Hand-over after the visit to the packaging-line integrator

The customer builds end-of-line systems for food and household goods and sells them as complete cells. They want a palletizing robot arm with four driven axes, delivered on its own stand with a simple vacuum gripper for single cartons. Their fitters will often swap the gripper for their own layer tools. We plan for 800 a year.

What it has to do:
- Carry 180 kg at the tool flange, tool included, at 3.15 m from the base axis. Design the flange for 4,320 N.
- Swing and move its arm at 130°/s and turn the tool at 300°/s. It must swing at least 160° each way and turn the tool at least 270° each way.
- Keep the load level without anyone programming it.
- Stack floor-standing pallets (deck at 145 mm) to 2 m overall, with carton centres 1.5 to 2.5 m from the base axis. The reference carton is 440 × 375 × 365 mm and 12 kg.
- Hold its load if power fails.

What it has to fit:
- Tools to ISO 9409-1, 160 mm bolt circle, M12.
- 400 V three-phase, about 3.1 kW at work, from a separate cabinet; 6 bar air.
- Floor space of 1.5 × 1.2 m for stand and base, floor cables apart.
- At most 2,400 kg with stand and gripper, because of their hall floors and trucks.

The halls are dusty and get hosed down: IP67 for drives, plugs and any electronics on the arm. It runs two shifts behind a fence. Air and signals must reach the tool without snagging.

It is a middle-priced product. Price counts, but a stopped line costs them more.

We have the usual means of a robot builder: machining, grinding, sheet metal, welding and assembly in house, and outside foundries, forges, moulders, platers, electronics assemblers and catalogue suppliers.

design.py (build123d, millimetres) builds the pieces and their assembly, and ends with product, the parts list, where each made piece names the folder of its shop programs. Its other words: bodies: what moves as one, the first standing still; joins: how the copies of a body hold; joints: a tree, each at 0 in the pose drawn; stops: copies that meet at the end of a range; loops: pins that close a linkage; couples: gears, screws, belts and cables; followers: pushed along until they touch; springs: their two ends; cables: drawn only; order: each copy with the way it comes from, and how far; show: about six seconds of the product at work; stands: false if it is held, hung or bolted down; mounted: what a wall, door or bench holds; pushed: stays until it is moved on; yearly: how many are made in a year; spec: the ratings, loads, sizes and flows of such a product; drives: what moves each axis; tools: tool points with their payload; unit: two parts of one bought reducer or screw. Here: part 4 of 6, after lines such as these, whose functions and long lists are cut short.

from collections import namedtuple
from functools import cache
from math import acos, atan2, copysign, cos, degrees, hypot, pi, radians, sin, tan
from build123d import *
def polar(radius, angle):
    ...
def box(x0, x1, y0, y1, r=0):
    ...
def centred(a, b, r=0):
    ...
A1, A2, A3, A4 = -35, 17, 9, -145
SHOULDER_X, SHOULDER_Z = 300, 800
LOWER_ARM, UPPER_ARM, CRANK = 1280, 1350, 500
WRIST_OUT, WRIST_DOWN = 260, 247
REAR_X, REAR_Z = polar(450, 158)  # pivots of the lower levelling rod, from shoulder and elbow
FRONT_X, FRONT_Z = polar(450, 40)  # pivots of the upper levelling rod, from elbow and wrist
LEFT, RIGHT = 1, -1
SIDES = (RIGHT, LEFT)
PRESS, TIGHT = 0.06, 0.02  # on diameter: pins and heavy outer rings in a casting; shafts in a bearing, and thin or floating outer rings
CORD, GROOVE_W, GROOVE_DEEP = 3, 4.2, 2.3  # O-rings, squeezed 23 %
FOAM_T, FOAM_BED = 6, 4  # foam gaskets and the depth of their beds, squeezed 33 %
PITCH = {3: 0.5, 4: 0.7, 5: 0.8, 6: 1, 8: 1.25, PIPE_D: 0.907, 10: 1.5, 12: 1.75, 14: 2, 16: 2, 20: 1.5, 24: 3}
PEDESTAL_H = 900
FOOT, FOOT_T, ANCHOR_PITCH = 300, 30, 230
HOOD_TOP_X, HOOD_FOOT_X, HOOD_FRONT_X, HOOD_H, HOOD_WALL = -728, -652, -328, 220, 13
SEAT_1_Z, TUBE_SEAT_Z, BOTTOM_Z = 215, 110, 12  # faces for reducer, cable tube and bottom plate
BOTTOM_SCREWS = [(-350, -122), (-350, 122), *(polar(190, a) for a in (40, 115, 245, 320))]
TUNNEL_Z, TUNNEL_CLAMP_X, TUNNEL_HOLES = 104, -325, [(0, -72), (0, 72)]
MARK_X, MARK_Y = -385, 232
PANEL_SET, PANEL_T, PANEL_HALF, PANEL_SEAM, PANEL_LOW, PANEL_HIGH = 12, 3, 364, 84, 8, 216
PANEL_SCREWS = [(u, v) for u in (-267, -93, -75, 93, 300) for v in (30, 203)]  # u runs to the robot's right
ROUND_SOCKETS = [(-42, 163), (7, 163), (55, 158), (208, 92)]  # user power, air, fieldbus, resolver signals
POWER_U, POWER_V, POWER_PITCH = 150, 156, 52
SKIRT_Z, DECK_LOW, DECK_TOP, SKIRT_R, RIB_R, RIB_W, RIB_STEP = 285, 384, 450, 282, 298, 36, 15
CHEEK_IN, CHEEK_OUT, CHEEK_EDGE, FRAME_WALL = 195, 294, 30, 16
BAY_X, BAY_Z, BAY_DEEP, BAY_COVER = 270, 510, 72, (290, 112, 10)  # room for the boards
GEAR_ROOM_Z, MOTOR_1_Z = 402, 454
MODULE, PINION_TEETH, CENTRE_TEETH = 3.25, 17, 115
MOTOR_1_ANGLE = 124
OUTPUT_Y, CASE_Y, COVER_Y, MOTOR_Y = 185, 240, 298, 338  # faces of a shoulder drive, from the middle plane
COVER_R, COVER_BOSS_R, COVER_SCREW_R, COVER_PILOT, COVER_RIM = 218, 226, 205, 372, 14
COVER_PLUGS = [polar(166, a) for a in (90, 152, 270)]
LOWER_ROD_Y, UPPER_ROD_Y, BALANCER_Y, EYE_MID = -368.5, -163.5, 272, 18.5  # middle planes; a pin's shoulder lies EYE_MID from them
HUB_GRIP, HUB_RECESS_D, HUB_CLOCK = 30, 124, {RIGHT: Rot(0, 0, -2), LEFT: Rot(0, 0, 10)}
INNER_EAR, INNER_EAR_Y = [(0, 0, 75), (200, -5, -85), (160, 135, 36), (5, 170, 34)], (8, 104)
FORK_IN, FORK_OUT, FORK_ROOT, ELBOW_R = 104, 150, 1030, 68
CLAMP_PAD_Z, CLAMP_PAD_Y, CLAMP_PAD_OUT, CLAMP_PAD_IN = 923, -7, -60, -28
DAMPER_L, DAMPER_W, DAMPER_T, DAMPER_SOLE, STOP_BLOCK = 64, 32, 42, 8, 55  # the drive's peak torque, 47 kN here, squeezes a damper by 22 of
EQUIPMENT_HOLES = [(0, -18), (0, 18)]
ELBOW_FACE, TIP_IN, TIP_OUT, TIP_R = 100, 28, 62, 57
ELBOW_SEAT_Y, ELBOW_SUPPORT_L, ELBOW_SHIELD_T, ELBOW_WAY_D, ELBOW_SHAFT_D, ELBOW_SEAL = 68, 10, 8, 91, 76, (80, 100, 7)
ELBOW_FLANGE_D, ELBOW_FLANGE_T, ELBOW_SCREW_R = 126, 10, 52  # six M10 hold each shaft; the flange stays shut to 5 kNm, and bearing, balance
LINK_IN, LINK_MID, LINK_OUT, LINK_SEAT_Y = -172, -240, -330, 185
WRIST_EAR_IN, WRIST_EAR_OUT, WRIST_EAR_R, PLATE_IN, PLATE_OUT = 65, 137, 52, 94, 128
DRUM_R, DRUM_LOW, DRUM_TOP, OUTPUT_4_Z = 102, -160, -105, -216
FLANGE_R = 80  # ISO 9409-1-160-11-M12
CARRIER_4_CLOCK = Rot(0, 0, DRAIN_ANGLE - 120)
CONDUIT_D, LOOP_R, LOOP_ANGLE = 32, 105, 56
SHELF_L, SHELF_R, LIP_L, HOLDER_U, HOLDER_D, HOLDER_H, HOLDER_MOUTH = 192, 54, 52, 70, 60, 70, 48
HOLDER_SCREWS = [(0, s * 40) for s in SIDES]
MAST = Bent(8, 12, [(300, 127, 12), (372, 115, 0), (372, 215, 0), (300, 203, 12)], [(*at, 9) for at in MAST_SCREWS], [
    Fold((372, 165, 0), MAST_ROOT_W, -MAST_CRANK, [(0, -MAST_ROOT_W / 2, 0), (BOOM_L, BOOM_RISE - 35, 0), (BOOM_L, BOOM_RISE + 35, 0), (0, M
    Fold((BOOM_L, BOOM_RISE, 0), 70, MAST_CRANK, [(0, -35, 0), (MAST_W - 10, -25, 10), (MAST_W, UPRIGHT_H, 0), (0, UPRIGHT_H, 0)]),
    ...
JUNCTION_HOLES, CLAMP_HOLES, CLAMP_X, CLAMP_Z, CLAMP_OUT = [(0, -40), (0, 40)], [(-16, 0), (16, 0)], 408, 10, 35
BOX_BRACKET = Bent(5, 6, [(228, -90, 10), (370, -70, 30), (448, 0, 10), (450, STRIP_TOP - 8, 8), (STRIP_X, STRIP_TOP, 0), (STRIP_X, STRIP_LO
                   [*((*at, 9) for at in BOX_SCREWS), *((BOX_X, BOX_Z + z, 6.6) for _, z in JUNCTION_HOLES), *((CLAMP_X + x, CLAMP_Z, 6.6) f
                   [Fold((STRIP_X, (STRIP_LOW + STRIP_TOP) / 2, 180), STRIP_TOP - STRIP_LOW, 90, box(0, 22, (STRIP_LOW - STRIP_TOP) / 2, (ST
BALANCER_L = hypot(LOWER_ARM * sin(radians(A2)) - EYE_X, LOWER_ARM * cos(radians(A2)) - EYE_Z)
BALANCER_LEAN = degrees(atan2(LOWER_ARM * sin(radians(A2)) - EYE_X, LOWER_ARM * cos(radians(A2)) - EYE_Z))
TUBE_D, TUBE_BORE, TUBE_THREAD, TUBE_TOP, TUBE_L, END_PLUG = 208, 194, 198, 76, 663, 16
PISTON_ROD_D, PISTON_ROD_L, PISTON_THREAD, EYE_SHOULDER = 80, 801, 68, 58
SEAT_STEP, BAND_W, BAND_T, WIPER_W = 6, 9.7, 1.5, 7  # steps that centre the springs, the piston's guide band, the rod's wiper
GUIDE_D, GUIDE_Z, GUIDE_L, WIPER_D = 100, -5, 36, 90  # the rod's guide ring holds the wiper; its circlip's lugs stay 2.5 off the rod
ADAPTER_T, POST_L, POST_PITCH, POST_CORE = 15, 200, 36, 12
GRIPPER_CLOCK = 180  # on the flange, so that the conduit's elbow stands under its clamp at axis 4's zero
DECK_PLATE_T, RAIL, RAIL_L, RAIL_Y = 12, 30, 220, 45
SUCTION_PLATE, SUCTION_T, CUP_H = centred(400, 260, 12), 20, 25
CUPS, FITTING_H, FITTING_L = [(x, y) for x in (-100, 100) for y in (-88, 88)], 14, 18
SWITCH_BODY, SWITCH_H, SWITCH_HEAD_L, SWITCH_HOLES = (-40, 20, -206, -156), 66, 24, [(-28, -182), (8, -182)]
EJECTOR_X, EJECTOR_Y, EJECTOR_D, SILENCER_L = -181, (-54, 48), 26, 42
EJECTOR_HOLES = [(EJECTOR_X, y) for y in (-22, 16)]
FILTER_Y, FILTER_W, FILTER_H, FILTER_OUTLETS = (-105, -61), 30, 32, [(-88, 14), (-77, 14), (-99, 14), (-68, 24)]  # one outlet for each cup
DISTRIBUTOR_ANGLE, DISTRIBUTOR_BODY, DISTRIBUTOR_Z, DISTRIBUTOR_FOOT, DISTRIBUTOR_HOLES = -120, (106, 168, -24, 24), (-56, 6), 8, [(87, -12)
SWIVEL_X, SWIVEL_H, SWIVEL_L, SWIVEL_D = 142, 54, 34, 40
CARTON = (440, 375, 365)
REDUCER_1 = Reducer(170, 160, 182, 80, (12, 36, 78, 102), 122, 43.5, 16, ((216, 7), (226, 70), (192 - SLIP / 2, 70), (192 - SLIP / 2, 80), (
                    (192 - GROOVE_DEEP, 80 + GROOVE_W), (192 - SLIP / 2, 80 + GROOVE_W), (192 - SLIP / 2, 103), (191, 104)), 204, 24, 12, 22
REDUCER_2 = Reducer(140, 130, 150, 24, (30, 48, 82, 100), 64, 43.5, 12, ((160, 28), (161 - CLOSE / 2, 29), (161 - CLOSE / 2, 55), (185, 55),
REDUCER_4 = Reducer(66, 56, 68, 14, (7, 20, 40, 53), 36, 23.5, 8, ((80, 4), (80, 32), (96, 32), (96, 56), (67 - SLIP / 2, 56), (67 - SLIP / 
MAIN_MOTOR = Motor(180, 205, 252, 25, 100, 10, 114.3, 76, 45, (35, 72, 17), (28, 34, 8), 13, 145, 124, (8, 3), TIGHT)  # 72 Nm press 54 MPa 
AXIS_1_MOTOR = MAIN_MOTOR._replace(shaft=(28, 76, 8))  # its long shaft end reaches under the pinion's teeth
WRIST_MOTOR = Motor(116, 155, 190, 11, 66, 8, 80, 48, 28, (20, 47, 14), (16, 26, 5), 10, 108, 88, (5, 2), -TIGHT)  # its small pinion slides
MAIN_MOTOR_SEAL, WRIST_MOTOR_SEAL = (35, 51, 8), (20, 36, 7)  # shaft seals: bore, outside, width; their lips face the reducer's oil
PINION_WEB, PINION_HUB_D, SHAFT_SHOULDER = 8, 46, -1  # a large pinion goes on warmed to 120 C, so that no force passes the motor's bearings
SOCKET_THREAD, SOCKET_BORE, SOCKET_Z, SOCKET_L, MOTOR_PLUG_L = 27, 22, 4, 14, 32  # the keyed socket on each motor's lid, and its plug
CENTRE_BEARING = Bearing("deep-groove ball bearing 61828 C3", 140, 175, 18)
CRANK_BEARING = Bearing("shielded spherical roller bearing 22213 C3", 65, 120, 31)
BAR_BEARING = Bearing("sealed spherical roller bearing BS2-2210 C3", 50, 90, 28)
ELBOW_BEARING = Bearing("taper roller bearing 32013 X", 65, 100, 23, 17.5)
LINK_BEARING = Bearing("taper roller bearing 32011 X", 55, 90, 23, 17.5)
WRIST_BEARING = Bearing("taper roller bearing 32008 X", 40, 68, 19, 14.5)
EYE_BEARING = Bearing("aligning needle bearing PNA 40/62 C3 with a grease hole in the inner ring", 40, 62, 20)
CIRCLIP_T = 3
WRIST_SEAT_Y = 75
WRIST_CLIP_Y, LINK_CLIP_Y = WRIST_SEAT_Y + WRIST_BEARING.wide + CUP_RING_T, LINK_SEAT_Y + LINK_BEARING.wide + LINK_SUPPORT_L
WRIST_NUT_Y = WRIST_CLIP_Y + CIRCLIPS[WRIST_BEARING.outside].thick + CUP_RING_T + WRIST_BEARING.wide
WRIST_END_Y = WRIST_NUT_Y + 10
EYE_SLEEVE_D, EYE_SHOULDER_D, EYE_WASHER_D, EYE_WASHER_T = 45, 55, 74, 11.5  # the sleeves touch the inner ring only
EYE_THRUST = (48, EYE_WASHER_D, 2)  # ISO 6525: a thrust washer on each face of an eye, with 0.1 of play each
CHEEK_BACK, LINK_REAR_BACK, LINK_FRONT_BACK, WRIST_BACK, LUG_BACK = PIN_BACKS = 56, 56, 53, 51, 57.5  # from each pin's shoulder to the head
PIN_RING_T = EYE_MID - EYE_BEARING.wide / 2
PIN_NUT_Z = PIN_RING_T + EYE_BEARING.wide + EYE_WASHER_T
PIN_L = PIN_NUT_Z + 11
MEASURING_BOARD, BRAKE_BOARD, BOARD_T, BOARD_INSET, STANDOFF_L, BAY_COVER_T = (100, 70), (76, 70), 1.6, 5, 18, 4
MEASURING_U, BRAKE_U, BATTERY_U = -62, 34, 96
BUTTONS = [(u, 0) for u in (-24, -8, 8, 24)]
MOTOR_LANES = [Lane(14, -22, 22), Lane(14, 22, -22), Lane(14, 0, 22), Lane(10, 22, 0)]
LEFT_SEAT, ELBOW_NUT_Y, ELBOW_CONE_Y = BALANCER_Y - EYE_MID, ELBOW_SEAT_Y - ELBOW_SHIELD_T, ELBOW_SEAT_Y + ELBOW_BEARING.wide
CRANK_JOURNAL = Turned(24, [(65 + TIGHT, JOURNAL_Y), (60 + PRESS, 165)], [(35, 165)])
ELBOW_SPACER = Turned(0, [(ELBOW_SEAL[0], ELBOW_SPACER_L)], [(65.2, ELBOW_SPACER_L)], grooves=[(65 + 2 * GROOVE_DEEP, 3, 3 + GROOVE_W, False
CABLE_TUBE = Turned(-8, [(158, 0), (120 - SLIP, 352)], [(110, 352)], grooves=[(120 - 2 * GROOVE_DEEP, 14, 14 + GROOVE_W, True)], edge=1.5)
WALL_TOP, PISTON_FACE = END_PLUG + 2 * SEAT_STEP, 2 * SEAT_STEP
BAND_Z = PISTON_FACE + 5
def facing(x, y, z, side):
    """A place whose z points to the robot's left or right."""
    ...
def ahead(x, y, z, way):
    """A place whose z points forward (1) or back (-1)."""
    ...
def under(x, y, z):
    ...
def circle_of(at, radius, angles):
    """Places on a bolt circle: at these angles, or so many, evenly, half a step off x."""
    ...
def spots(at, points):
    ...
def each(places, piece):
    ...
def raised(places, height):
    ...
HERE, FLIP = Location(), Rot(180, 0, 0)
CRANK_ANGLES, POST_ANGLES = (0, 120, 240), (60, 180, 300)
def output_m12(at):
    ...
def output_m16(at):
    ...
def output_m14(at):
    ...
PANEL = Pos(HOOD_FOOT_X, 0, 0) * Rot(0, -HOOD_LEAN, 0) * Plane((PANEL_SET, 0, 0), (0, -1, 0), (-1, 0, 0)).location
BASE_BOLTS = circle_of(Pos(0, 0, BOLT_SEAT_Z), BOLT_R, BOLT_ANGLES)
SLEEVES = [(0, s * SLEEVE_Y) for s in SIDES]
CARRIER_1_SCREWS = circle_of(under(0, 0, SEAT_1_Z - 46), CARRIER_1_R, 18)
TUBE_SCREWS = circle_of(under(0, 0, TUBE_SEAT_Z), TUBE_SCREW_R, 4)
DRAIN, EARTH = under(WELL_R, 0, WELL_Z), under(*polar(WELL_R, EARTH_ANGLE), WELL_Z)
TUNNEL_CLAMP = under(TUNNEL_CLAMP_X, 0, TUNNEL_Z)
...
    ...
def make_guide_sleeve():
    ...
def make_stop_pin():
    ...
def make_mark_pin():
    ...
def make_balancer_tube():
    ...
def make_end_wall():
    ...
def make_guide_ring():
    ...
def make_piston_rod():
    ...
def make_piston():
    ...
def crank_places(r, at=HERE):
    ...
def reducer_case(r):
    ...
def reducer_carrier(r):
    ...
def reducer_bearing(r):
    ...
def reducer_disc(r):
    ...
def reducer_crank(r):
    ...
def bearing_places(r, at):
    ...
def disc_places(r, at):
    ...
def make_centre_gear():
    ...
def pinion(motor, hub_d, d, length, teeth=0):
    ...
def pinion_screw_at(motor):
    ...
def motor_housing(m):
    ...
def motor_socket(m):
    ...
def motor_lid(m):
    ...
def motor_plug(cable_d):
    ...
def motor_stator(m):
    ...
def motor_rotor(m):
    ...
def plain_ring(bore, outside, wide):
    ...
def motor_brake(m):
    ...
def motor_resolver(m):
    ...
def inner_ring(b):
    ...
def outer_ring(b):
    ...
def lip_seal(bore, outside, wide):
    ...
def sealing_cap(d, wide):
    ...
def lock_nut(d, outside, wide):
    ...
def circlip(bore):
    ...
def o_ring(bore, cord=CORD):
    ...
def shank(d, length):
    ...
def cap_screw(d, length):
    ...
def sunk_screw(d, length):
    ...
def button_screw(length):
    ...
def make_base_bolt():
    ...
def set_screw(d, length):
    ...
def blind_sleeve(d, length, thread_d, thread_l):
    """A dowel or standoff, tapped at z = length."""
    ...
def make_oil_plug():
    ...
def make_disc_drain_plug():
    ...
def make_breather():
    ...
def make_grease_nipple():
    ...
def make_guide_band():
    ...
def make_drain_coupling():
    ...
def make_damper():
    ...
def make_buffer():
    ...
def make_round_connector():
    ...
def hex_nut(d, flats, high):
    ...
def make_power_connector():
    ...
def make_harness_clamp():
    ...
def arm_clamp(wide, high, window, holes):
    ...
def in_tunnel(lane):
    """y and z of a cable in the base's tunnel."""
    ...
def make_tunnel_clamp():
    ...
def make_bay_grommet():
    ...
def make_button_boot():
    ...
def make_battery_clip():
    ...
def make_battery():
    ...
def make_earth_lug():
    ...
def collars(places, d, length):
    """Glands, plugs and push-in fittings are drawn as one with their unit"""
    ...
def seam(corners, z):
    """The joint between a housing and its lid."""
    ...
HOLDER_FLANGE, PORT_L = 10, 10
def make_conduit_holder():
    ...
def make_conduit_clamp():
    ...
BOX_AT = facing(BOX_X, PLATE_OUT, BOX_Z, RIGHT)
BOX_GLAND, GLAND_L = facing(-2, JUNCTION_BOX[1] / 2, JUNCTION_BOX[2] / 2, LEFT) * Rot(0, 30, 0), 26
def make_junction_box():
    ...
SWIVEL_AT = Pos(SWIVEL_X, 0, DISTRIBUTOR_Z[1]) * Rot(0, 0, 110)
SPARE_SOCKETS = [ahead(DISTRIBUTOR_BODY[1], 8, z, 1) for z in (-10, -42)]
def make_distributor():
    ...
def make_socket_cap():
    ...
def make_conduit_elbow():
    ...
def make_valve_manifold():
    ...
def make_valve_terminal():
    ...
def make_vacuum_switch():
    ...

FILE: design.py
def make_switch_display():
    x0, x1, y0, _ = SWITCH_BODY
    end = y0 - SWITCH_HEAD_L
    with BuildPart() as part:
        web(box(x0 + 2, x1 - 2, 1, SWITCH_H - 2, 4), y0, end, edge=2)
        web(box(x0 + 10, x1 - 10, 30, SWITCH_H - 10, 2), end, end + 1, mode=Mode.SUBTRACT)
        for k in (-1, 0, 1):
            boss(facing((x0 + x1) / 2 + 14 * k, end, 16, RIGHT), 8, -1, 1.5, edge=0.5)  # keys
    return part.part


EJECTOR_AXIS = facing(EJECTOR_X, 0, EJECTOR_D / 2 + 1, LEFT)
EJECTOR_PORTS = [Pos(EJECTOR_X, y, EJECTOR_D / 2 + 1) * Rot(0, 50, 0) * Pos(0, 0, EJECTOR_D / 2 - 1) for y in (36, -42)]  # air in, vacuum to the switch
EXHAUST = EJECTOR_AXIS * Pos(0, 0, EJECTOR_Y[1])
FILTER_PORTS = [ahead(EJECTOR_X + FILTER_W / 2, y, z, 1) for y, z in FILTER_OUTLETS]
RELEASE_PORT = Pos(EJECTOR_X, sum(FILTER_Y) / 2, FILTER_H)  # air comes in here, past the check valve, to put the carton down


def make_ejector():
    (y0, y1), r = EJECTOR_Y, EJECTOR_D / 2
    stages = [p for y in (y0 + 24, (y0 + y1) / 2, y1 - 24) for p in ((r, y - 1), (r - 1, y), (r, y + 1))]
    with BuildPart() as part:
        spun([(0, y0), (r - 3, y0), (r, y0 + 3), *stages, (r, y1 - 3), (r - 3, y1), (0, y1)], [EJECTOR_AXIS])
        for at in spots(HERE, EJECTOR_HOLES):
            plan(centred(20, 12, 2), 0, r, at=at)  # feet
        collars(EJECTOR_PORTS, 12, PORT_L)
        hollow(spots(HERE, EJECTOR_HOLES), 6, 0, 12)
        hollow([EXHAUST], 12, -11, 0)
    return part.part


def make_ejector_silencer():
    slots = [p for z in range(12, SILENCER_L - 4, 6) for p in ((10, z), (8, z), (8, z + 2), (10, z + 2))]
    with BuildPart() as part:
        spun([*shank(12, 8), (6, 6), (10, 6), *slots, (10, SILENCER_L), (0, SILENCER_L)])
        hexagon(16, 0, 6)
    return part.part


def make_vacuum_filter():
    body = box(EJECTOR_X - FILTER_W / 2, EJECTOR_X + FILTER_W / 2, *FILTER_Y, 1.5)
    with BuildPart() as part:
        plan(body, 0, FILTER_H, edge=1)
        seam(body, 3)
        boss(EJECTOR_AXIS, 16, FILTER_Y[1] - 1, EJECTOR_Y[0])
        cap = ahead(EJECTOR_X - FILTER_W / 2, sum(FILTER_Y) / 2, 19, -1)  # over the filter element
        boss(cap, 20, -1, 3, edge=1)
        plan(centred(3, 22), 1.5, 3, mode=Mode.SUBTRACT, at=cap)
        collars([*FILTER_PORTS, RELEASE_PORT], 9, 4)
    return part.part


def make_suction_cup():
    with BuildPart() as part:
        spun([(3, 8), (3, -9), (22, -11), (18, -17), (35, -CUP_H), (39, -CUP_H), (23, -16), (30, -10), (10, -5), (10, 0), (6, 0), (6, 8)])
    return part.part


def make_push_in_fitting():
    outlet = ahead(0, 0, FITTING_H, -1)
    with BuildPart() as part:
        spun([(0, -8), (6, -8), (6, 0), (7, 0), (7, FITTING_H + 5), (5, FITTING_H + 7), (0, FITTING_H + 7)])
        hexagon(17, 0, 6)
        boss(outlet, 10, 0, FITTING_L, edge=1)
        hollow([HERE], 6.2, -8, FITTING_H + 4)
        hollow([outlet], 6, 0, FITTING_L)
    return part.part


def make_carton():
    with BuildPart() as part:
        plan(centred(*CARTON[:2], 3), -CARTON[2], 0)
    return part.part


BASE = Pos(0, 0, PEDESTAL_H) * Rot(0, 0, 90)
FRAME = BASE * Rot(0, 0, A1)
SHOULDER = FRAME * Pos(SHOULDER_X, 0, SHOULDER_Z)
LOWER, CRANKED = SHOULDER * Rot(0, A2, 0), SHOULDER * Rot(0, A3, 0)
ELBOW = LOWER * Pos(0, 0, LOWER_ARM) * Rot(0, -A2, 0)
UPPER = ELBOW * Rot(0, A3, 0)
WRIST = UPPER * Pos(UPPER_ARM, 0, 0) * Rot(0, -A3, 0)
TOOL = WRIST * Pos(WRIST_OUT, 0, -WRIST_DOWN) * Rot(0, 0, A4)
GRIPPER = TOOL * Rot(0, 0, GRIPPER_CLOCK)
BAR = CRANKED * Pos(-CRANK, 0, 0) * Rot(0, A2 - A3, 0)
LOWER_ROD = SHOULDER * Pos(REAR_X, LOWER_ROD_Y, REAR_Z) * Rot(0, A2, 0)
UPPER_ROD = ELBOW * Pos(FRONT_X, UPPER_ROD_Y, FRONT_Z) * Rot(0, 90 + A3, 0)
BALANCER = ELBOW * Pos(0, BALANCER_Y, 0) * Rot(0, BALANCER_LEAN, 0)
TUBE_END, ROD_FOOT = BALANCER * Pos(0, 0, -TUBE_TOP - TUBE_L), BALANCER * Pos(0, 0, EYE_SHOULDER - BALANCER_L)

PLATE = BASE * PANEL
SOCKETS = raised(spots(PLATE, ROUND_SOCKETS), PANEL_T)
CARRIER_1, CASE_1 = BASE * Pos(0, 0, SEAT_1_Z), FRAME * Pos(0, 0, SEAT_1_Z)
CASES = [FRAME * shoulder(s, OUTPUT_Y) for s in SIDES]
CARRIERS = [LOWER * facing(0, -OUTPUT_Y, 0, RIGHT) * HUB_CLOCK[RIGHT], CRANKED * facing(0, OUTPUT_Y, 0, LEFT) * HUB_CLOCK[LEFT]]
COVERS = [FRAME * shoulder(s, COVER_Y) * Rot(0, 0, 90 + 90 * s) for s in SIDES]
MOTORS = [FRAME * MOTOR_1 * Rot(0, 0, 180), *raised(COVERS, COVER_H)]
CASE_4, CARRIER_4, MOTOR_4 = WRIST * Pos(WRIST_OUT, 0, OUTPUT_4_Z), TOOL * CARRIER_4_CLOCK * Pos(0, 0, DISC_SEAT), WRIST * Pos(WRIST_OUT, 0, DRUM_TOP) * Rot(0, 0, 225)
JOURNAL = CRANKED * facing(0, 0, 0, LEFT)
CLEVISES = [link * facing(-CRANK, 0, 0, LEFT) for link in (CRANKED, UPPER)]
CLEVIS_SHAFTS, CLEVIS_LOCKS = [CLEVISES[0], CLEVISES[1] * FLIP], [CRANKED * CRANK_LOCK, UPPER * TAIL_LOCK]
DAMPERS = [LOWER * at for at in ARM_DAMPERS] + [CRANKED * at for at in CRANK_DAMPERS]
ELBOWS = [LOWER * facing(0, 0, LOWER_ARM, s) for s in SIDES]
PIVOTS = [UPPER * facing(UPPER_ARM, 0, 0, s) for s in SIDES]
# shoulders of the six eye bearings: lower rod, upper rod, balancer
EYES = [FRAME * FRAME_ROD_PIN, ELBOW * LINK_REAR_PIN, ELBOW * LINK_FRONT_PIN, WRIST * WRIST_PIN, FRAME * FRAME_EYE_PIN, ELBOWS[1] * Pos(0, 0, LEFT_SEAT)]
EYE_BEARINGS = raised(EYES, PIN_RING_T)
CRANK_BEARINGS, ELBOW_BEARINGS = [JOURNAL * Pos(0, 0, z) for z in (26, 68)], [at * under(0, 0, ELBOW_CONE_Y) for at in ELBOWS]
LINK_BEARINGS = [ELBOWS[0] * Pos(0, 0, LINK_SEAT_Y), ELBOWS[0] * under(0, 0, 282)]
WRIST_BEARINGS = [at * place for at in PIVOTS for place in (Pos(0, 0, WRIST_SEAT_Y), under(0, 0, WRIST_NUT_Y))]
HATCH = FRAME * BAY
BOARD_Z = BAY_COVER_T - STANDOFF_L
BATTERY_CLIP = HATCH * under(BATTERY_U, 0, BOARD_Z)

METER, RELEASE, DISTRIBUTOR = HATCH * under(MEASURING_U, 0, BOARD_Z), HATCH * Pos(BRAKE_U, 0, BOARD_Z - BOARD_T), GRIPPER * DISTRIBUTOR_AT
MAST_AT, BRACKET_AT = facing(0, MAST.thick - PLATE_IN, 0, RIGHT), facing(0, PLATE_OUT + BOX_BRACKET.thick, 0, RIGHT)
HOLDER_AT, CLAMP_AT = MAST_AT * panel_places(MAST)[3] * Pos(HOLDER_U, 0, MAST.thick), BRACKET_AT * under(CLAMP_X, CLAMP_Z, 0)
GRIP_DECK = GRIPPER * Pos(0, 0, -ADAPTER_T - POST_L - DECK_PLATE_T)
GRIP_TOP, SUCTION = GRIP_DECK * Pos(0, 0, DECK_PLATE_T), GRIP_DECK * Pos(0, 0, -RAIL - SUCTION_T)
SUCTION_TOP = SUCTION * Pos(0, 0, SUCTION_T)


def on(link, places):
    return [link * p for p in places]


def flipped(places):
    return [p * FLIP for p in places]


if __name__ == "__main__":
    assembly = Compound(children=[
        BASE * make_pedestal_top(),  # Pedestal top-1
        *each(spots(BASE * Pos(0, 0, FOOT_T - PEDESTAL_H), LEG_SPOTS), make_pedestal_leg()),  # Pedestal leg
        *each(spots(BASE * Pos(0, 0, -PEDESTAL_H), LEG_SPOTS), make_pedestal_foot()),  # Pedestal foot
        *each(on(BASE, GUSSET_PLACES), make_gusset()),  # Gusset
        *each(on(BASE, BOLT_PADS), make_bolt_pad()),  # Bolt pad
        *each(spots(BASE, SLEEVES), make_guide_sleeve()),  # Guide sleeve
        BASE * make_base(),  # Base-1
        *each(on(BASE, BASE_BOLTS), plain_ring(25, 44, 4)),  # Base washer
        *each(raised(on(BASE, BASE_BOLTS), 4), make_base_bolt()),  # Base bolt
        BASE * Pos(MARK_X, MARK_Y, HOOD_H) * make_mark_pin(),  # Mark pin-1
        BASE * Pos(0, 0, TUBE_SEAT_Z) * make_cable_tube(),  # Cable tube-1
        BASE * Pos(0, 0, TUBE_SEAT_Z + CABLE_TUBE.grooves[0][1] + GROOVE_W / 2) * o_ring(115),  # Tube O-ring-1
        *each(raised(on(BASE, TUBE_SCREWS), 8), plain_ring(6.4, 12, 1.6)),  # Tube washer
        *each(raised(on(BASE, TUBE_SCREWS), 9.6), cap_screw(6, 20)),  # Tube screw
        BASE * EARTH * make_earth_lug(),  # Earth lug-1
        BASE * EARTH * Pos(0, 0, 1.5) * cap_screw(6, 10),  # Earth screw-1
        BASE * TUNNEL_CLAMP * make_tunnel_clamp(),  # Base cable clamp-1
        *each(raised(spots(BASE * TUNNEL_CLAMP, TUNNEL_HOLES), 6), cap_screw(8, 20)),  # Base clamp screw
        BASE * Pos(0, 0, BOTTOM_Z - PANEL_T) * make_bottom_plate(),  # Bottom plate-1
        *each(flipped(spots(BASE * Pos(0, 0, BOTTOM_Z - PANEL_T), BOTTOM_SCREWS)), button_screw(12)),  # Bottom screw
        PLATE * Pos(0, 0, -FOAM_BED) * make_sealing_strip(),  # Sealing strip-1
        PLATE * make_connector_plate(),  # Connector plate-1
        PLATE * make_blank_plate(),  # Blank plate-1
        *each(raised(spots(PLATE, PANEL_SCREWS), PANEL_T), button_screw(12)),  # Plate screw
        SOCKETS[0] * make_round_connector(),  # User connector-1
        SOCKETS[1] * make_round_connector(),  # Air fitting-1
        SOCKETS[2] * make_round_connector(),  # User connector-2
        SOCKETS[3] * make_round_connector(),  # Signal connector-1
        *each(flipped(spots(PLATE, ROUND_SOCKETS)), hex_nut(22, 27, 6)),  # Connector nut
        PLATE * Pos(POWER_U, POWER_V, PANEL_T) * make_power_connector(),  # Power connector-1
        *each(raised(on(PLATE, POWER_SCREWS), PANEL_T + 5), cap_screw(4, 16)),  # Connector screw
        *each(flipped(on(PLATE, POWER_SCREWS)), hex_nut(4, 7, 5)),  # Connector screw nut

        CARRIER_1 * reducer_carrier(REDUCER_1),  # Axis 1 reducer carrier-1
        CASE_1 * reducer_case(REDUCER_1),  # Axis 1 reducer case-1
        CARRIER_1 * Pos(0, 0, GROOVE_DEEP / 2) * o_ring(REDUCER_1.seal),  # Base O-ring-1
        CASE_1 * Pos(0, 0, 80 + GROOVE_W / 2) * o_ring(379),  # Frame O-ring-1
        *each(bearing_places(REDUCER_1, CASE_1), reducer_bearing(REDUCER_1)),  # Axis 1 reducer bearing
        *each(disc_places(REDUCER_1, CARRIER_1), reducer_disc(REDUCER_1)),  # Axis 1 reducer disc
        *each(crank_places(REDUCER_1, CARRIER_1), reducer_crank(REDUCER_1)),  # Axis 1 reducer crank
        CASE_1 * Rot(0, 0, MOTOR_1_ANGLE) * make_centre_gear(),  # Centre gear-1
        CARRIER_1 * Pos(0, 0, 87) * plain_ring(*CENTRE_BEARING[1:4]),  # Centre gear foot bearing-1
        FRAME * Pos(0, 0, GEAR_ROOM_Z) * inner_ring(CENTRE_BEARING),  # Centre bearing inner-1
        FRAME * Pos(0, 0, GEAR_ROOM_Z) * outer_ring(CENTRE_BEARING),  # Centre bearing outer-1
        *each(on(BASE, CARRIER_1_SCREWS), cap_screw(16, 70)),  # Axis 1 carrier screw
        *each(circle_of(CASE_1 * under(0, 0, REDUCER_1.bolt_z), REDUCER_1.bolt_r, 24), cap_screw(12, 70)),  # Axis 1 case screw
        FRAME * make_frame(),  # Frame-1
        FRAME * STOP_PIVOT * make_stop_pin(),  # Stop pin-1
        FRAME * STOP_DOWEL * Pos(0, 0, -60) * blind_sleeve(12 + TIGHT, 60, 6, 12),  # Stop dowel-1
        FRAME * under(0, 0, DECK_TOP) * lip_seal(120, 150, 12),  # Tube seal-1
        *each(on(FRAME, FRAME_PLUGS) + [at * Pos(*p, PLUG_H) for at in COVERS for p in COVER_PLUGS[:2]] + [WRIST * WRIST_FILLER], make_oil_plug()),  # Oil plug
        *each([at * Pos(*COVER_PLUGS[2], PLUG_H) for at in COVERS] + [BASE * DRAIN], make_drain_coupling()),  # Drain coupling
        FRAME * HARNESS_CLAMP * make_harness_clamp(),  # Harness clamp-1
        *each(raised(spots(FRAME * HARNESS_CLAMP, HARNESS_HOLES), 6), cap_screw(8, 20)),  # Harness screw

        *each(MOTORS, motor_housing(MAIN_MOTOR)),  # Main motor housing
        *each(MOTORS, motor_lid(MAIN_MOTOR)),  # Main motor lid
        *each([at * motor_socket(MAIN_MOTOR) for at in MOTORS], motor_plug(MOTOR_LANES[0].d)),  # Main motor plug
        *each(MOTORS, motor_stator(MAIN_MOTOR)),  # Main motor stator
        FRAME * MOTOR_1 * Rot(0, 0, MOTOR_1_ANGLE) * motor_rotor(AXIS_1_MOTOR),  # Axis 1 motor rotor-1
        *each(MOTORS[1:], motor_rotor(MAIN_MOTOR)),  # Main motor rotor
        *each([at * Pos(0, 0, z) for at in MOTORS for z in (MAIN_MOTOR.front, MAIN_MOTOR.rear)], plain_ring(*MAIN_MOTOR.bearing)),  # Main motor bearing
        *each(flipped(raised(MOTORS, MAIN_MOTOR_SEAL[2])), lip_seal(*MAIN_MOTOR_SEAL)),  # Main motor seal
        *each(raised(MOTORS, MAIN_MOTOR.rear + MAIN_MOTOR.bearing[2]), motor_brake(MAIN_MOTOR)),  # Main motor brake
        *each(raised(MOTORS, MAIN_MOTOR.housing), motor_resolver(MAIN_MOTOR)),  # Main motor resolver
        FRAME * MOTOR_1 * Rot(0, 0, MOTOR_1_ANGLE) * pinion(AXIS_1_MOTOR, PINION_HUB_D, PINION_HUB_D, 89, PINION_TEETH),  # Axis 1 pinion-1
        *each(MOTORS[1:], pinion(MAIN_MOTOR, PINION_HUB_D, 40, 50)),  # Shoulder pinion
        *each([at * pinion_screw_at(m) for at, m in zip(MOTORS, (AXIS_1_MOTOR, MAIN_MOTOR, MAIN_MOTOR))], cap_screw(8, 25)),  # Main pinion screw
        *each(raised(MOTORS, GROOVE_DEEP / 2), o_ring(MAIN_MOTOR.seal)),  # Main flange O-ring
        *each([p for at in raised(MOTORS, MAIN_MOTOR.flange) for p in circle_of(at, MAIN_MOTOR.bolt_r, 4)], cap_screw(10, 40)),  # Motor screw

        *each(CARRIERS, reducer_carrier(REDUCER_2)),  # Shoulder reducer carrier
        *each(CASES, reducer_case(REDUCER_2)),  # Shoulder reducer case
        *each([p for at in CASES for p in bearing_places(REDUCER_2, at)], reducer_bearing(REDUCER_2)),  # Shoulder reducer bearing
        *each([p for at in CARRIERS for p in disc_places(REDUCER_2, at)], reducer_disc(REDUCER_2)),  # Shoulder reducer disc
        *each([p for at in CARRIERS for p in crank_places(REDUCER_2, at)], reducer_crank(REDUCER_2)),  # Shoulder reducer crank
        *each(raised(CASES, 12), lip_seal(280, 322, 15)),  # Output seal
        *each(raised(CARRIERS, GROOVE_DEEP / 2), o_ring(REDUCER_2.seal)),  # Hub O-ring
        *each([p for at in raised(CASES, REDUCER_2.bolt_z) for p in circle_of(at, REDUCER_2.bolt_r, 24)], cap_screw(12, 60)),  # Shoulder case screw
        *each(flipped([p for at in raised(CARRIERS, -HUB_GRIP) for p in output_m12(at)]), cap_screw(12, 50)),  # Hub screw M12
        *each(flipped([p for at in raised(CARRIERS, -HUB_GRIP) for p in output_m16(at)]), cap_screw(16, 60)),  # Hub screw M16
        *each(raised(COVERS, 1.15), o_ring(380, 3)),  # Cover O-ring
        *each(COVERS, make_reducer_cover()),  # Reducer cover
        *each([p for at in raised(COVERS, COVER_RIM) for p in circle_of(at, COVER_SCREW_R, 16)], cap_screw(8, 35)),  # Cover screw

        FRAME * facing(BAY_X, CHEEK_IN + FRAME_WALL, BAY_Z, LEFT) * make_bay_grommet(),  # Bay grommet-1
        HATCH * Pos(0, 0, -FOAM_BED) * make_bay_gasket(),  # Bay gasket-1
        HATCH * make_bay_cover(),  # Bay cover-1
        HATCH * Pos(BRAKE_U, 0, BAY_COVER_T) * make_button_guard(),  # Button guard-1
        *each(spots(HATCH * Pos(BRAKE_U, 0), BUTTONS), make_button_boot()),  # Button boot
        *each(raised(spots(HATCH, BAY_SCREWS), BAY_COVER_T), button_screw(12)),  # Bay screw
        *each(flipped(raised(spots(HATCH, STANDOFFS), BAY_COVER_T)), blind_sleeve(4.2, STANDOFF_L, 3, 9.5)),  # Standoff
        METER * make_measuring_board(),  # Measuring board-1
        RELEASE * make_brake_board(),  # Brake board-1
        *each(flipped(raised(spots(HATCH, STANDOFFS), BOARD_Z - BOARD_T)), cap_screw(3, 8)),  # Board screw
        BATTERY_CLIP * make_battery_clip(),  # Battery clip-1
        BATTERY_CLIP * Pos(0, 0, BOARD_T) * make_battery(),  # Battery-1

        LOWER * make_lower_arm(),  # Lower arm-1
        LOWER * LOWER_CLAMP * arm_clamp(78, 76, (-30, 30, 45, 65), LOWER_CLAMP_HOLES),  # Lower cable clamp-1
        *each(on(LOWER, LOWER_CLAMP_SCREWS), cap_screw(8, 45)),  # Lower clamp screw
        CRANKED * make_crank(),  # Crank-1
        JOURNAL * make_crank_journal(),  # Crank journal-1
        *each(CRANK_BEARINGS, inner_ring(CRANK_BEARING)),  # Crank bearing inner
        *each(CRANK_BEARINGS, outer_ring(CRANK_BEARING)),  # Crank bearing outer
        *each(raised(CRANK_BEARINGS, CRANK_BEARING.wide), make_crank_spacer()),  # Crank spacer
        JOURNAL * under(0, 0, INNER_EAR_Y[0]) * sealing_cap(120, 12),  # Ear cap-1
        JOURNAL * under(0, 0, CRANK_JOURNAL.start) * sealing_cap(35, 8),  # Journal cap-1
        *each(DAMPERS, make_damper()),  # Damper
        *each([p for at in raised(DAMPERS, DAMPER_SOLE) for p in spots(at, DAMPER_HOLES)], sunk_screw(8, 25)),  # Damper screw
        *each(on(LOWER, BUFFERS), make_buffer()),  # Buffer
        *each(raised(on(LOWER, BUFFERS), 6), sunk_screw(6, 20)),  # Buffer screw

        UPPER * make_upper_arm(),  # Upper arm-1
        UPPER * UPPER_CLAMP * arm_clamp(54, 109, (-10, 10, 40, 100), EQUIPMENT_HOLES),  # Upper cable clamp-1
        *each(spots(UPPER * UPPER_CLAMP_PAD, EQUIPMENT_HOLES), cap_screw(8, 30)),  # Upper clamp screw
        ELBOWS[0] * make_right_elbow_shaft(),  # Right elbow shaft-1
        ELBOWS[1] * make_left_elbow_shaft(),  # Left elbow shaft-1
        *each([p for at in raised(ELBOWS, ELBOW_FLANGE_T) for p in on(at, ELBOW_SCREWS)], cap_screw(10, 35)),  # Elbow flange screw
        *each(raised(on(LOWER, SHAFT_LOCKS), (ELBOW_SHAFT_D + PRESS) / 2 + 20 - ELBOW_R), set_screw(10, 20)),  # Shaft lock screw
        *each(ELBOW_BEARINGS, inner_ring(ELBOW_BEARING)),  # Elbow bearing inner
        *each(ELBOW_BEARINGS, outer_ring(ELBOW_BEARING)),  # Elbow bearing outer
        *each(raised(ELBOWS, ELBOW_CONE_Y), make_elbow_spacer()),  # Elbow spacer
        *each(raised(ELBOWS, ELBOW_SEAT_Y - ELBOW_SUPPORT_L), make_elbow_support()),  # Elbow support
        *each(raised(ELBOWS, ELBOW_CONE_Y + ELBOW_SPACER.grooves[0][1] + GROOVE_W / 2), o_ring(64)),  # Spacer O-ring
        *each(flipped(raised(ELBOWS, ELBOW_FACE - 1)), lip_seal(*ELBOW_SEAL)),  # Elbow seal
        *each(raised(ELBOWS, ELBOW_NUT_Y), make_elbow_shield()),  # Elbow shield
        *each(flipped(raised(ELBOWS, ELBOW_NUT_Y)), lock_nut(60, 80, 11)),  # Lock nut KM12

        BAR * make_parallel_rod(),  # Parallel rod-1
        *each(CLEVIS_SHAFTS, make_clevis_shaft()),  # Clevis shaft
        *each(CLEVIS_LOCKS, plain_ring(10.5, 30, 2.5)),  # Clevis lock washer
        *each(raised(CLEVIS_LOCKS, 2.5), cap_screw(10, 16)),  # Clevis lock screw
        *each([at * Pos(0, 0, y) for at in CLEVISES for y in BAR_CLIPS], circlip(BAR_BEARING.outside)),  # Rod circlip
        *each(raised(CLEVISES, -BAR_BEARING.wide / 2), inner_ring(BAR_BEARING)),  # Rod bearing inner
        *each(raised(CLEVISES, -BAR_BEARING.wide / 2), outer_ring(BAR_BEARING)),  # Rod bearing outer
        *each(CLEVISES, make_thrust_washer()),  # Thrust washer
        *each(flipped(CLEVISES), make_cover_washer()),  # Cover washer

        ELBOW * make_elbow_link(),  # Elbow link-1
        *each(LINK_BEARINGS, inner_ring(LINK_BEARING)),  # Link bearing inner
        *each(LINK_BEARINGS, outer_ring(LINK_BEARING)),  # Link bearing outer
        ELBOWS[0] * Pos(0, 0, LINK_CLIP_Y) * circlip(LINK_BEARING.outside),  # Link circlip-1
        *each(raised(LINK_BEARINGS, LINK_BEARING.wide), make_link_support()),  # Link support
        ELBOWS[0] * Pos(0, 0, 1 - LINK_IN) * lip_seal(85, 100, 9),  # Link seal-1
        LINK_BEARINGS[1] * FLIP * lock_nut(50, 70, 11),  # Lock nut KM10-1
        ELBOWS[0] * Pos(0, 0, -LINK_OUT) * sealing_cap(90, 10),  # Link cap-1
        LOWER_ROD * make_lower_rod(),  # Lower rod-1
        UPPER_ROD * make_upper_rod(),  # Upper rod-1
        *each([LOWER_ROD * Rot(0, 0, 180), LOWER_ROD * under(0, 0, LOWER_ARM), UPPER_ROD, UPPER_ROD * under(0, 0, UPPER_ARM)], make_rod_eye()),  # Rod eye
        *each(EYES[:5], make_rod_pin()),  # Rod pin
        *each([at * under(0, 0, -back) for at, back in zip(EYES, PIN_BACKS)], sunk_screw(12, 40)),  # Pin screw
        *each([at * Pos(0, 0, z) for at in EYES for z in (0, 2 * EYE_MID - EYE_THRUST[2])], plain_ring(*EYE_THRUST)),  # Eye thrust washer
        *each(EYES, make_pin_ring()),  # Pin ring
        *each(flipped(raised(EYE_BEARINGS, EYE_BEARING.wide + EYE_WASHER_T)), make_support_washer()),  # Support washer
        *each(EYE_BEARINGS, inner_ring(EYE_BEARING)),  # Eye bearing inner
        *each(EYE_BEARINGS, outer_ring(EYE_BEARING)),  # Eye bearing outer
        *each(raised(EYE_BEARINGS, -5), lip_seal(EYE_SLEEVE_D, EYE_SHOULDER_D, 4)),  # Inner eye seal
        *each(flipped(raised(EYE_BEARINGS, EYE_BEARING.wide + 5.5)), lip_seal(EYE_SLEEVE_D, EYE_BEARING.outside, 5)),  # Outer eye seal
        *each(raised(EYES, PIN_L) + on(WRIST, WRIST_NIPPLES), make_grease_nipple()),  # Grease nipple
        *each(raised(EYES, PIN_NUT_Z), lock_nut(40, 58, 9)),  # Lock nut KM8

        BALANCER * make_balancer_head(),  # Balancer head-1
        BALANCER * UNLOADING_HOLE * set_screw(12, 12),  # Unloading plug-1
        BALANCER * BREATHER_HOLE * make_breather(),  # Breather-1
        TUBE_END * make_balancer_tube(),  # Balancer tube-1
        TUBE_END * make_end_wall(),  # End wall-1
        TUBE_END * Pos(0, 0, GUIDE_Z) * make_guide_ring(),  # Guide ring-1
        TUBE_END * under(0, 0, GUIDE_Z + WIPER_W) * lip_seal(PISTON_ROD_D, WIPER_D, WIPER_W),  # Rod wiper-1
        TUBE_END * Pos(0, 0, GUIDE_Z - CIRCLIP_T) * circlip(GUIDE_D),  # Guide circlip-1
        TUBE_END * Pos(0, 0, WALL_TOP) * make_spring_guide(),  # Spring guide-1
        TUBE_END * Pos(0, 0, END_PLUG) * make_outer_spring(),  # Outer spring-1
        TUBE_END * Pos(0, 0, END_PLUG + SEAT_STEP) * make_inner_spring(),  # Inner spring-1
        ROD_FOOT * make_piston_rod(),  # Piston rod-1
        ROD_FOOT * Pos(0, 0, PISTON_ROD_L) * make_piston(),  # Piston-1
        ROD_FOOT * Pos(0, 0, PISTON_ROD_L + BAND_Z) * make_guide_band(),  # Guide band-1
        BALANCER * Pos(0, 0, -BALANCER_L) * Rot(0, 180, 0) * make_balancer_eye(),  # Balancer eye-1

        WRIST * make_wrist_housing(),  # Wrist housing-1
        *each(PIVOTS, make_wrist_shaft()),  # Wrist shaft
        *each(WRIST_BEARINGS, inner_ring(WRIST_BEARING)),  # Wrist bearing inner
        *each(WRIST_BEARINGS, outer_ring(WRIST_BEARING)),  # Wrist bearing outer
        *each(raised(PIVOTS, WRIST_CLIP_Y), circlip(WRIST_BEARING.outside)),  # Wrist circlip
        *each(raised(WRIST_BEARINGS, WRIST_BEARING.wide), make_cup_ring()),  # Cup ring
        *each(raised(PIVOTS, WRIST_EAR_IN + 1), lip_seal(50, 68, 8)),  # Wrist seal
        *each(flipped(WRIST_BEARINGS[1::2]), lock_nut(40, 58, 9)),  # Lock nut KM8
        *each(raised(PIVOTS, WRIST_EAR_OUT), sealing_cap(68, 8)),  # Wrist cap
        *each(raised(PIVOTS, WRIST_END_Y - 1), sealing_cap(19, 6)),  # Shaft cap
        CARRIER_4 * reducer_carrier(REDUCER_4),  # Wrist reducer carrier-1
        CASE_4 * reducer_case(REDUCER_4),  # Wrist reducer case-1
        *each(bearing_places(REDUCER_4, CASE_4), reducer_bearing(REDUCER_4)),  # Wrist reducer bearing
        *each(disc_places(REDUCER_4, CARRIER_4), reducer_disc(REDUCER_4)),  # Wrist reducer disc

        *each(crank_places(REDUCER_4, CARRIER_4), reducer_crank(REDUCER_4)),  # Wrist reducer crank
        CASE_4 * Pos(0, 0, 61) * o_ring(131, 2),  # Wrist O-ring-1
        *each(circle_of(CASE_4 * under(0, 0, REDUCER_4.bolt_z), REDUCER_4.bolt_r, 8), cap_screw(8, 40)),  # Wrist case screw
        MOTOR_4 * motor_housing(WRIST_MOTOR),  # Wrist motor housing-1
        MOTOR_4 * motor_lid(WRIST_MOTOR),  # Wrist motor lid-1
        MOTOR_4 * motor_socket(WRIST_MOTOR) * motor_plug(MOTOR_LANES[3].d),  # Wrist motor plug-1
        MOTOR_4 * motor_stator(WRIST_MOTOR),  # Wrist motor stator-1
        MOTOR_4 * motor_rotor(WRIST_MOTOR),  # Wrist motor rotor-1
        *each([MOTOR_4 * Pos(0, 0, z) for z in (WRIST_MOTOR.front, WRIST_MOTOR.rear)], plain_ring(*WRIST_MOTOR.bearing)),  # Wrist motor bearing
        MOTOR_4 * under(0, 0, WRIST_MOTOR_SEAL[2]) * lip_seal(*WRIST_MOTOR_SEAL),  # Wrist motor seal-1
        MOTOR_4 * Pos(0, 0, WRIST_MOTOR.rear + WRIST_MOTOR.bearing[2]) * motor_brake(WRIST_MOTOR),  # Wrist motor brake-1
        MOTOR_4 * Pos(0, 0, WRIST_MOTOR.housing) * motor_resolver(WRIST_MOTOR),  # Wrist motor resolver-1
        MOTOR_4 * pinion(WRIST_MOTOR, 28, 24, 54),  # Wrist pinion-1
        MOTOR_4 * pinion_screw_at(WRIST_MOTOR) * cap_screw(5, 16),  # Wrist pinion screw-1
        MOTOR_4 * Pos(0, 0, GROOVE_DEEP / 2) * o_ring(WRIST_MOTOR.seal),  # Wrist flange O-ring-1
        *each(circle_of(MOTOR_4 * Pos(0, 0, WRIST_MOTOR.flange), WRIST_MOTOR.bolt_r, 4), cap_screw(8, 25)),  # Wrist motor screw
        WRIST * ZERO_MARK * make_zero_mark(),  # Zero mark-1
        *each(raised(spots(WRIST * ZERO_MARK, ZERO_HOLES), 2), cap_screw(4, 8)),  # Mark screw
        *each(output_m14(CARRIER_4 * Pos(0, 0, -0.6)), o_ring(15.5, 1.5)),  # Disc O-ring
        CARRIER_4 * Pos(0, 0, GROOVE_DEEP / 2) * o_ring(REDUCER_4.seal),  # Disc rim O-ring-1
        TOOL * make_tool_disc(),  # Tool disc-1
        TOOL * DISC_DRAIN * make_disc_drain_plug(),  # Disc drain plug-1
        *each(output_m14(TOOL * CARRIER_4_CLOCK * under(0, 0, 22)), cap_screw(14, 25)),  # Disc screw

        WRIST * MAST_AT * make_hose_mast(),  # Hose mast-1
        WRIST * BRACKET_AT * make_box_bracket(),  # Box bracket-1
        *each(on(WRIST, raised(MAST_HOLES, MAST.thick) + raised(BOX_HOLES, BOX_BRACKET.thick)), cap_screw(8, 20)),  # Bracket screw
        WRIST * HOLDER_AT * make_conduit_holder(),  # Conduit holder-1
        WRIST * CLAMP_AT * make_conduit_clamp(),  # Conduit clamp-1
        WRIST * BOX_AT * make_junction_box(),  # Junction box-1
        *each(spots(WRIST * HOLDER_AT * under(0, 0, -MAST.thick), HOLDER_SCREWS), button_screw(20)),  # Holder screw
        *each([p for at, holes in ((BOX_AT, JUNCTION_HOLES), (CLAMP_AT, CLAMP_HOLES)) for p in spots(WRIST * at * under(0, 0, -BOX_BRACKET.thick), holes)], button_screw(16)),  # Clamp screw

        GRIPPER * make_gripper_adapter(),  # Gripper adapter-1
        TOOL * Pos(FLANGE_R, 0, -12) * plain_ring(0, 12, 24),  # Tool dowel-1
        *each(on(GRIPPER, TOOL_SCREWS), cap_screw(12, 35)),  # Tool screw
        GRIP_TOP * make_gripper_post(),  # Gripper post-1
        *each(spots(GRIPPER * Pos(0, 0, -5), POST_HOLES) + flipped(spots(GRIP_DECK, POST_HOLES)), cap_screw(8, 25)),  # Post screw
        GRIP_DECK * make_gripper_deck(),  # Gripper deck-1
        *each([SUCTION * Pos(0, s * RAIL_Y, SUCTION_T) for s in SIDES], make_gripper_rail()),  # Gripper rail
        *each([GRIP_TOP * Pos(x, s * RAIL_Y) for x in RAIL_TOP_X for s in SIDES], cap_screw(8, 30)),  # Rail screw
        SUCTION * make_suction_plate(),  # Suction plate-1
        *each([SUCTION * under(x, s * RAIL_Y, 0) for x in RAIL_LOW_X for s in SIDES], cap_screw(8, 40)),  # Suction plate screw
        *each(spots(SUCTION, CUPS), make_suction_cup()),  # Suction cup
        *each(spots(SUCTION_TOP, CUPS), make_push_in_fitting()),  # Push-in fitting
        GRIP_TOP * make_valve_terminal(),  # Valve terminal-1
        GRIP_TOP * make_valve_manifold(),  # Valve manifold-1
        GRIP_TOP * make_vacuum_switch(),  # Vacuum switch-1
        GRIP_TOP * make_switch_display(),  # Switch display-1
        SUCTION_TOP * make_ejector(),  # Ejector-1
        SUCTION_TOP * EXHAUST * make_ejector_silencer(),  # Ejector silencer-1
        SUCTION_TOP * make_vacuum_filter(),  # Vacuum filter-1
        *each(flipped(spots(SUCTION, EJECTOR_HOLES)), cap_screw(6, 30)),  # Ejector screw
        DISTRIBUTOR * make_distributor(),  # Distributor-1
        DISTRIBUTOR * SWIVEL_AT * make_conduit_elbow(),  # Conduit elbow-1
        *each(on(DISTRIBUTOR, SPARE_SOCKETS), make_socket_cap()),  # Socket cap
        *each(spots(DISTRIBUTOR * under(0, 0, -DISTRIBUTOR_FOOT), DISTRIBUTOR_HOLES), cap_screw(6, 20)),  # Distributor screw
        *each(flipped(on(GRIP_DECK, UNIT_SCREWS)), cap_screw(6, 25)),  # Valve screw
        SUCTION * Pos(0, 0, -CUP_H) * make_carton(),  # Carton-1
    ])


# ================================================================ the product
def point(link, x=0, y=0, z=0):
    return [round(v, 4) for v in (link * Pos(x, y, z)).position]


def way(link, x=0, y=0, z=0):
    return [round(v, 7) for v in (link * Pos(x, y, z)).position - link.position]


def named(piece, first=1, last=None):
    return [f"{piece}-{k}" for k in range(first, (last or first) + 1)]


def one(*pieces, k=1):
    return [f"{piece}-{k}" for piece in pieces]


def share(piece, count, k):
    """The k-th set of so many copies."""
    return named(piece, count * (k - 1) + 1, count * k)


ORANGE, BLACK, STEEL, DARK, ZINC, ALUMINIUM = "#e0622c paint", "black paint", "steel", "blackened steel", "zinc steel", "aluminium"
IRON, S235, S355, TEMPERED, C45, SHEET, AL = "ductile iron", "mild steel S235", "structural steel S355", "alloy steel 42CrMo4", "steel C45", "galvanised steel DX51D", "aluminium 6061-T6"


def made(material, finish, *pieces, **more):
    return {piece: {"folder": piece.lower().replace(" ", "_"), "material": material, "finish": finish, **more} for piece in pieces}


def bought(name, grams, finish=STEEL, material="steel", **more):
    return {"bought": name, "grams": grams, "finish": finish, "material": material, **more}


def thread(d, pitch, z0, z1, male, at=HERE):
    return {"male": male, "d": d, "pitch": pitch, "from": point(at, z=z0), "to": point(at, z=z1)}


def threads_of(turned):
    return [thread(*t) for t in turned.threads]


def tapped(places, d, depth):
    return [thread(d, PITCH[d], 0, depth, False, at) for at in places]


def reducer_pieces(prefix, name, grams, case_finish, **carrier):
    kinds = zip(("carrier", "case", "bearing", "disc", "crank"), grams, (STEEL, case_finish, STEEL, STEEL, STEEL))
    return {f"{prefix} reducer {kind}": bought(name, g, finish, **(carrier if kind == "carrier" else {})) for kind, g, finish in kinds}


def motor_pieces(prefix, motor, name, grams):
    _, end, screw = motor.shaft
    threads = {"rotor": {"threads": tapped([Pos(0, 0, -end)], screw, 2.5 * screw)}, "lid": {"threads": [thread(SOCKET_THREAD, 1, SOCKET_L, SOCKET_Z, True, motor_socket(motor))]}}
    kinds = (("housing", ORANGE, "aluminium"), ("lid", ORANGE, "aluminium"), ("stator", "copper", "steel"), ("rotor", STEEL, "steel"), ("bearing", STEEL, "steel"),
             ("seal", "black rubber", "rubber FKM"), ("brake", DARK, "steel"), ("resolver", ZINC, "steel"))
    return {f"{prefix} motor {kind}": bought(name, g, finish, material, **threads.get(kind, {})) for (kind, finish, material), g in zip(kinds, grams)}


def bearing_pieces(prefix, b, grams):
    return {f"{prefix} bearing {half}": bought(f"{b.name}, {b.bore} x {b.outside} x {b.wide}", grams / 2) for half in ("inner", "outer")}


def seal(name, grams, finish="black rubber"):
    return bought(name, grams, finish, "rubber NBR")


def motor_fixed(prefix, k):
    return one(*(f"{prefix} motor {kind}" for kind in ("housing", "lid", "stator", "seal", "brake", "resolver")), k=k) + share(f"{prefix} motor bearing", 2, k)


def reducer_fixed(prefix, k):
    return [f"{prefix} reducer case-{k}", *share(f"{prefix} reducer bearing", 2, k)]


def reducer_output(prefix, k):
    return [f"{prefix} reducer carrier-{k}", *share(f"{prefix} reducer disc", 2, k), *share(f"{prefix} reducer crank", 3, k)]


def eye_stack(k):
    return one("Pin ring", "Support washer", "Eye bearing inner", "Lock nut KM8", "Grease nipple", k=k) + share("Eye thrust washer", 2, k) + one("Rod pin", "Pin screw", k=k) * (k < 6)


def eye_lining(*eyes):
    return [copy for k in eyes for copy in one("Inner eye seal", "Eye bearing outer", "Outer eye seal", k=k)]


def rings(prefix, k):
    return one(f"{prefix} bearing inner", f"{prefix} bearing outer", k=k)


def hinge(name, fixed, moving, link, axis=(0, 1, 0), limits=None, now=0, **more):
    return {"name": name, "type": "hinge", "on": fixed, "moves": moving, "at": point(link), "axis": way(link, *axis), **({"range": [v - now for v in limits]} if limits else {}), **more}


def loop(first, second, link):
    return {"between": [first, second], "at": point(link), "axis": way(link, y=1)}


def put(copies, link, x=0, y=0, z=0):
    """These copies come from (x, y, z) of that link's frame."""
    travel = hypot(x, y, z)
    return {"put": [copies] if isinstance(copies, str) else copies, "from": way(link, x / travel, y / travel, z / travel), "travel": travel}


def led(copies, link, *moves):
    return {"put": [copies] if isinstance(copies, str) else copies, "path": [way(link, *move) for move in moves]}


def group(name, first, *steps):
    return {"group": name, "steps": [{"put": [first] if isinstance(first, str) else first}, *steps]}


def fit_motor(prefix, k, rotor, gear, at, screws):
    name = f"{prefix.lower()} motor {k}"
    fittings = [put(gear, at, z=-40), put(f"{prefix} pinion screw-{k}", at, z=-90), put(f"{prefix} flange O-ring-{k}", at, z=-100)]
    return [group(name, motor_fixed(prefix, k) + [rotor], *fittings), put("@" + name, at, z=110), put(screws, at, z=260)]


def fit_hub_screws(k):
    """The screws of each of the carrier's posts come in from the front, under the lower arm's arch."""
    at = CARRIERS[k - 1]
    small, large = share("Hub screw M12", 21, k), share("Hub screw M16", 3, k)
    return [{"put": small[5 * n:5 * n + 5] + small[15 + 2 * n:17 + 2 * n] + [large[n]], "path": [way(at, z=(-140, -214)[k - 1]), way(at, *polar(-85, post)), way(LOWER, x=700)]}
            for n, post in enumerate(POST_ANGLES)]


def fit_shoulder(k):
    at = CASES[k - 1]
    return [put(f"Output seal-{k}", at, z=130), group(f"reducer {k + 1}", reducer_fixed("Shoulder", k) + reducer_output("Shoulder", k), put(f"Hub O-ring-{k}", at, z=-20)), put(f"@reducer {k + 1}", at, z=150),
            put(share("Shoulder case screw", 24, k), at, z=100), *fit_hub_screws(k),
            put(f"Cover O-ring-{k}", at, z=40), put(f"Reducer cover-{k}", at, z=50), put(share("Cover screw", 16, k), at, z=60),
            put(share("Oil plug", 2, k + 1) + [f"Drain coupling-{k}"], at, z=40), *fit_motor("Main", k + 1, f"Main motor rotor-{k}", f"Shoulder pinion-{k}", at, share("Motor screw", 4, k + 1))]


def fit_pin(k):
    return [put(f"Rod pin-{k}", EYES[k - 1], z=50), put(f"Pin screw-{k}", EYES[k - 1], z=-150)]


def open_eye(k):
    return [put(copy, EYES[k - 1], z=60) for copy in (f"Pin ring-{k}", f"Eye thrust washer-{2 * k - 1}")]


def line_eye(k):
    return [put(copies, EYES[k - 1], z=50) for copies in (f"Inner eye seal-{k}", rings("Eye", k), f"Outer eye seal-{k}")]


def close_eye(k):
    return [put(copy, EYES[k - 1], z=24) for copy in (f"Eye thrust washer-{2 * k}", *one("Support washer", "Lock nut KM8", "Grease nipple", k=k))]


def build_rod(name, link, k):
    return group(name.lower(), f"{name}-1", put(f"Rod eye-{k}", link, z=-50), put(f"Rod eye-{k + 1}", link, z=50), *line_eye(k), *line_eye(k + 1))


def fit_dampers(*copies):
    return [step for k in copies for step in (put(f"Damper-{k}", DAMPERS[k - 1], z=30), put(share("Damper screw", 2, k), DAMPERS[k - 1], z=65))]


def run(body, link, *corners):
    """A cable's stations along straight lengths on one body; each corner is rounded as widely as they allow."""
    corners = [Vector(c) for c in corners]
    legs = [b - a for a, b in zip(corners, corners[1:])]
    room = [leg.length / (1 if k in (0, len(legs) - 1) else 2) for k, leg in enumerate(legs)]
    stations = [(corners[0], legs[0])]
    for k, corner in enumerate(corners[1:-1]):
        reach = min(*room[k:k + 2], 150)
        stations += [(corner - legs[k].normalized() * reach, legs[k]), (corner + legs[k + 1].normalized() * reach, legs[k + 1])]
    stations.append((corners[-1], legs[-1]))
    return [[body, point(link, *p), way(link, *to.normalized())] for k, (p, to) in enumerate(stations) if not k or (p - stations[k - 1][0]).length > 1]


def cable(d, finish, *runs):
    return {"d": d, "finish": finish, "through": [station for stations in runs for station in stations]}


def pose(a1, a2, a3, a4, seconds):
    return {"move": {"axis 1": a1 - A1, "axis 2": a2 - A2, "axis 3": a3 - A3, "axis 4": a4 - A4}, "seconds": seconds}


SERVO, BLACK_CABLE, GREY_CABLE, BLUE_HOSE, EARTH_WIRE = "#e0622c rubber", "black rubber", "grey rubber", "#2c4fa8 rubber", "#9bb030 rubber"


def to_tunnel(socket, inside, lane):
    """From a connector through the clamp in the tunnel."""
    return [*(point(PANEL, *socket, z) for z in (PANEL_T - inside, -80)), *((TUNNEL_CLAMP_X + s * 105, *in_tunnel(lane)) for s in SIDES)]


def through_base(socket, inside, lane):
    return run("base", BASE, *to_tunnel(socket, inside, lane), (lane.x, lane.y, in_tunnel(lane)[1]), (lane.x, lane.y, 135))


def power_pin(du, dv):
    return (POWER_U + du, POWER_V + dv), 18


def off_tube(lane, z):
    return (lane.x, lane.y, 425), (lane.x, lane.y, z)


def to_frame(lane, finish, pin, z, *corners):
    """A cable that leaves the tube of axis 1 at the height z and ends on the frame."""
    return cable(lane.d, finish, through_base(*pin, lane), run("frame", FRAME, *off_tube(lane, z), *corners))


def to_wrist(lane, finish, pin, z, y, tip, *corners):
    return cable(lane.d, finish, through_base(*pin, lane), up_the_arms(off_tube(lane, z), y, *tip), run("wrist", WRIST, *corners))


def off_board(at, socket, z, way_out):
    """From a board straight through the bay's grommet."""
    return [point(FRAME.inverse() * at, *socket, z + step) for step in (0, copysign(70, way_out), way_out)]


def into_motor(m, at, lane, lead):
    return [point(at * motor_socket(m), lane, 0, out) for out in (lead, MOTOR_PLUG_L - 4)]


def into_main(k, lane, lead):
    return into_motor(MAIN_MOTOR, FRAME.inverse() * MOTORS[k - 1], lane, lead)


def up_the_arms(on_deck, y, *tip):
    """From the deck past the shoulder's and the elbow's axis to the upper arm's tip, in the lane y."""
    lane = HARNESS_Y + y
    return [*run("frame", FRAME, *on_deck, (250, lane, HARNESS_Z), (400, lane, HARNESS_Z), (415, lane, 590), (345, lane, 675)),
            *run("lower arm", LOWER, (0, lane, 130), (45, lane + 5, 250), (-5, y - 20, 610), (27, y + CLAMP_PAD_Y, 800), (27, y + CLAMP_PAD_Y, 1018), (15, y - 3, 1100)),
            *run("upper arm", UPPER, (15, y, 120), (45, y, 234), (580, y, 143), (980, y, 72), *tip)]


def off_tip(y):
    """Out of the upper arm's tip and down, where the arm never sweeps."""
    return (20, y, -8), (85, y, -45)


def into(port, lead, length=PORT_L):
    return [point(port, z=lead), point(port, z=length)]


def to_box(lane, pin, z, y, low, port):
    """Between the wrist's motor and its horn, round the front, and up into the junction box."""
    x = point(BOX_AT * port)[0]
    return to_wrist(lane, BLACK_CABLE, pin, z, y, [(1270, y, 12)], *off_tip(y), (175, -80, low), (x - 30, -80, low), (x, 40, low + 60), *into(BOX_AT * port, 110))


def conduit():
    """From the junction box up through the holder, over the loop, down through the clamp, and in a bight to the gripper."""
    (x, y, z), (clamp_x, clamp_y, clamp_z) = point(HOLDER_AT, z=HOLDER_H / 2), point(CLAMP_AT, z=CLAMP_OUT)
    gland, outlet, (dx, dy) = BOX_AT * BOX_GLAND, DISTRIBUTOR * SWIVEL_AT * ahead(0, 0, SWIVEL_H, 1), polar(2 * LOOP_R, LOOP_ANGLE)
    loop = [*into(gland, 150, GLAND_L)[::-1], (x, y, z - LOOP_R), (x, y, z + LOOP_R), *((x + dx, y + dy, z + s * LOOP_R) for s in (1, -1)), (clamp_x + 120, clamp_y + 55, 320), (clamp_x, clamp_y, 160)]
    bight = [(clamp_x, clamp_y, clamp_z - 150), (clamp_x + 230, clamp_y + 122, -170), point(WRIST.inverse() * outlet, z=515), point(WRIST.inverse() * outlet, z=300)]
    return cable(CONDUIT_D, BLACK_CABLE, run("wrist", WRIST, *loop, *bight), run("tool", outlet, (0, 0, SWIVEL_L + 5), (0, 0, SWIVEL_L - 12)))
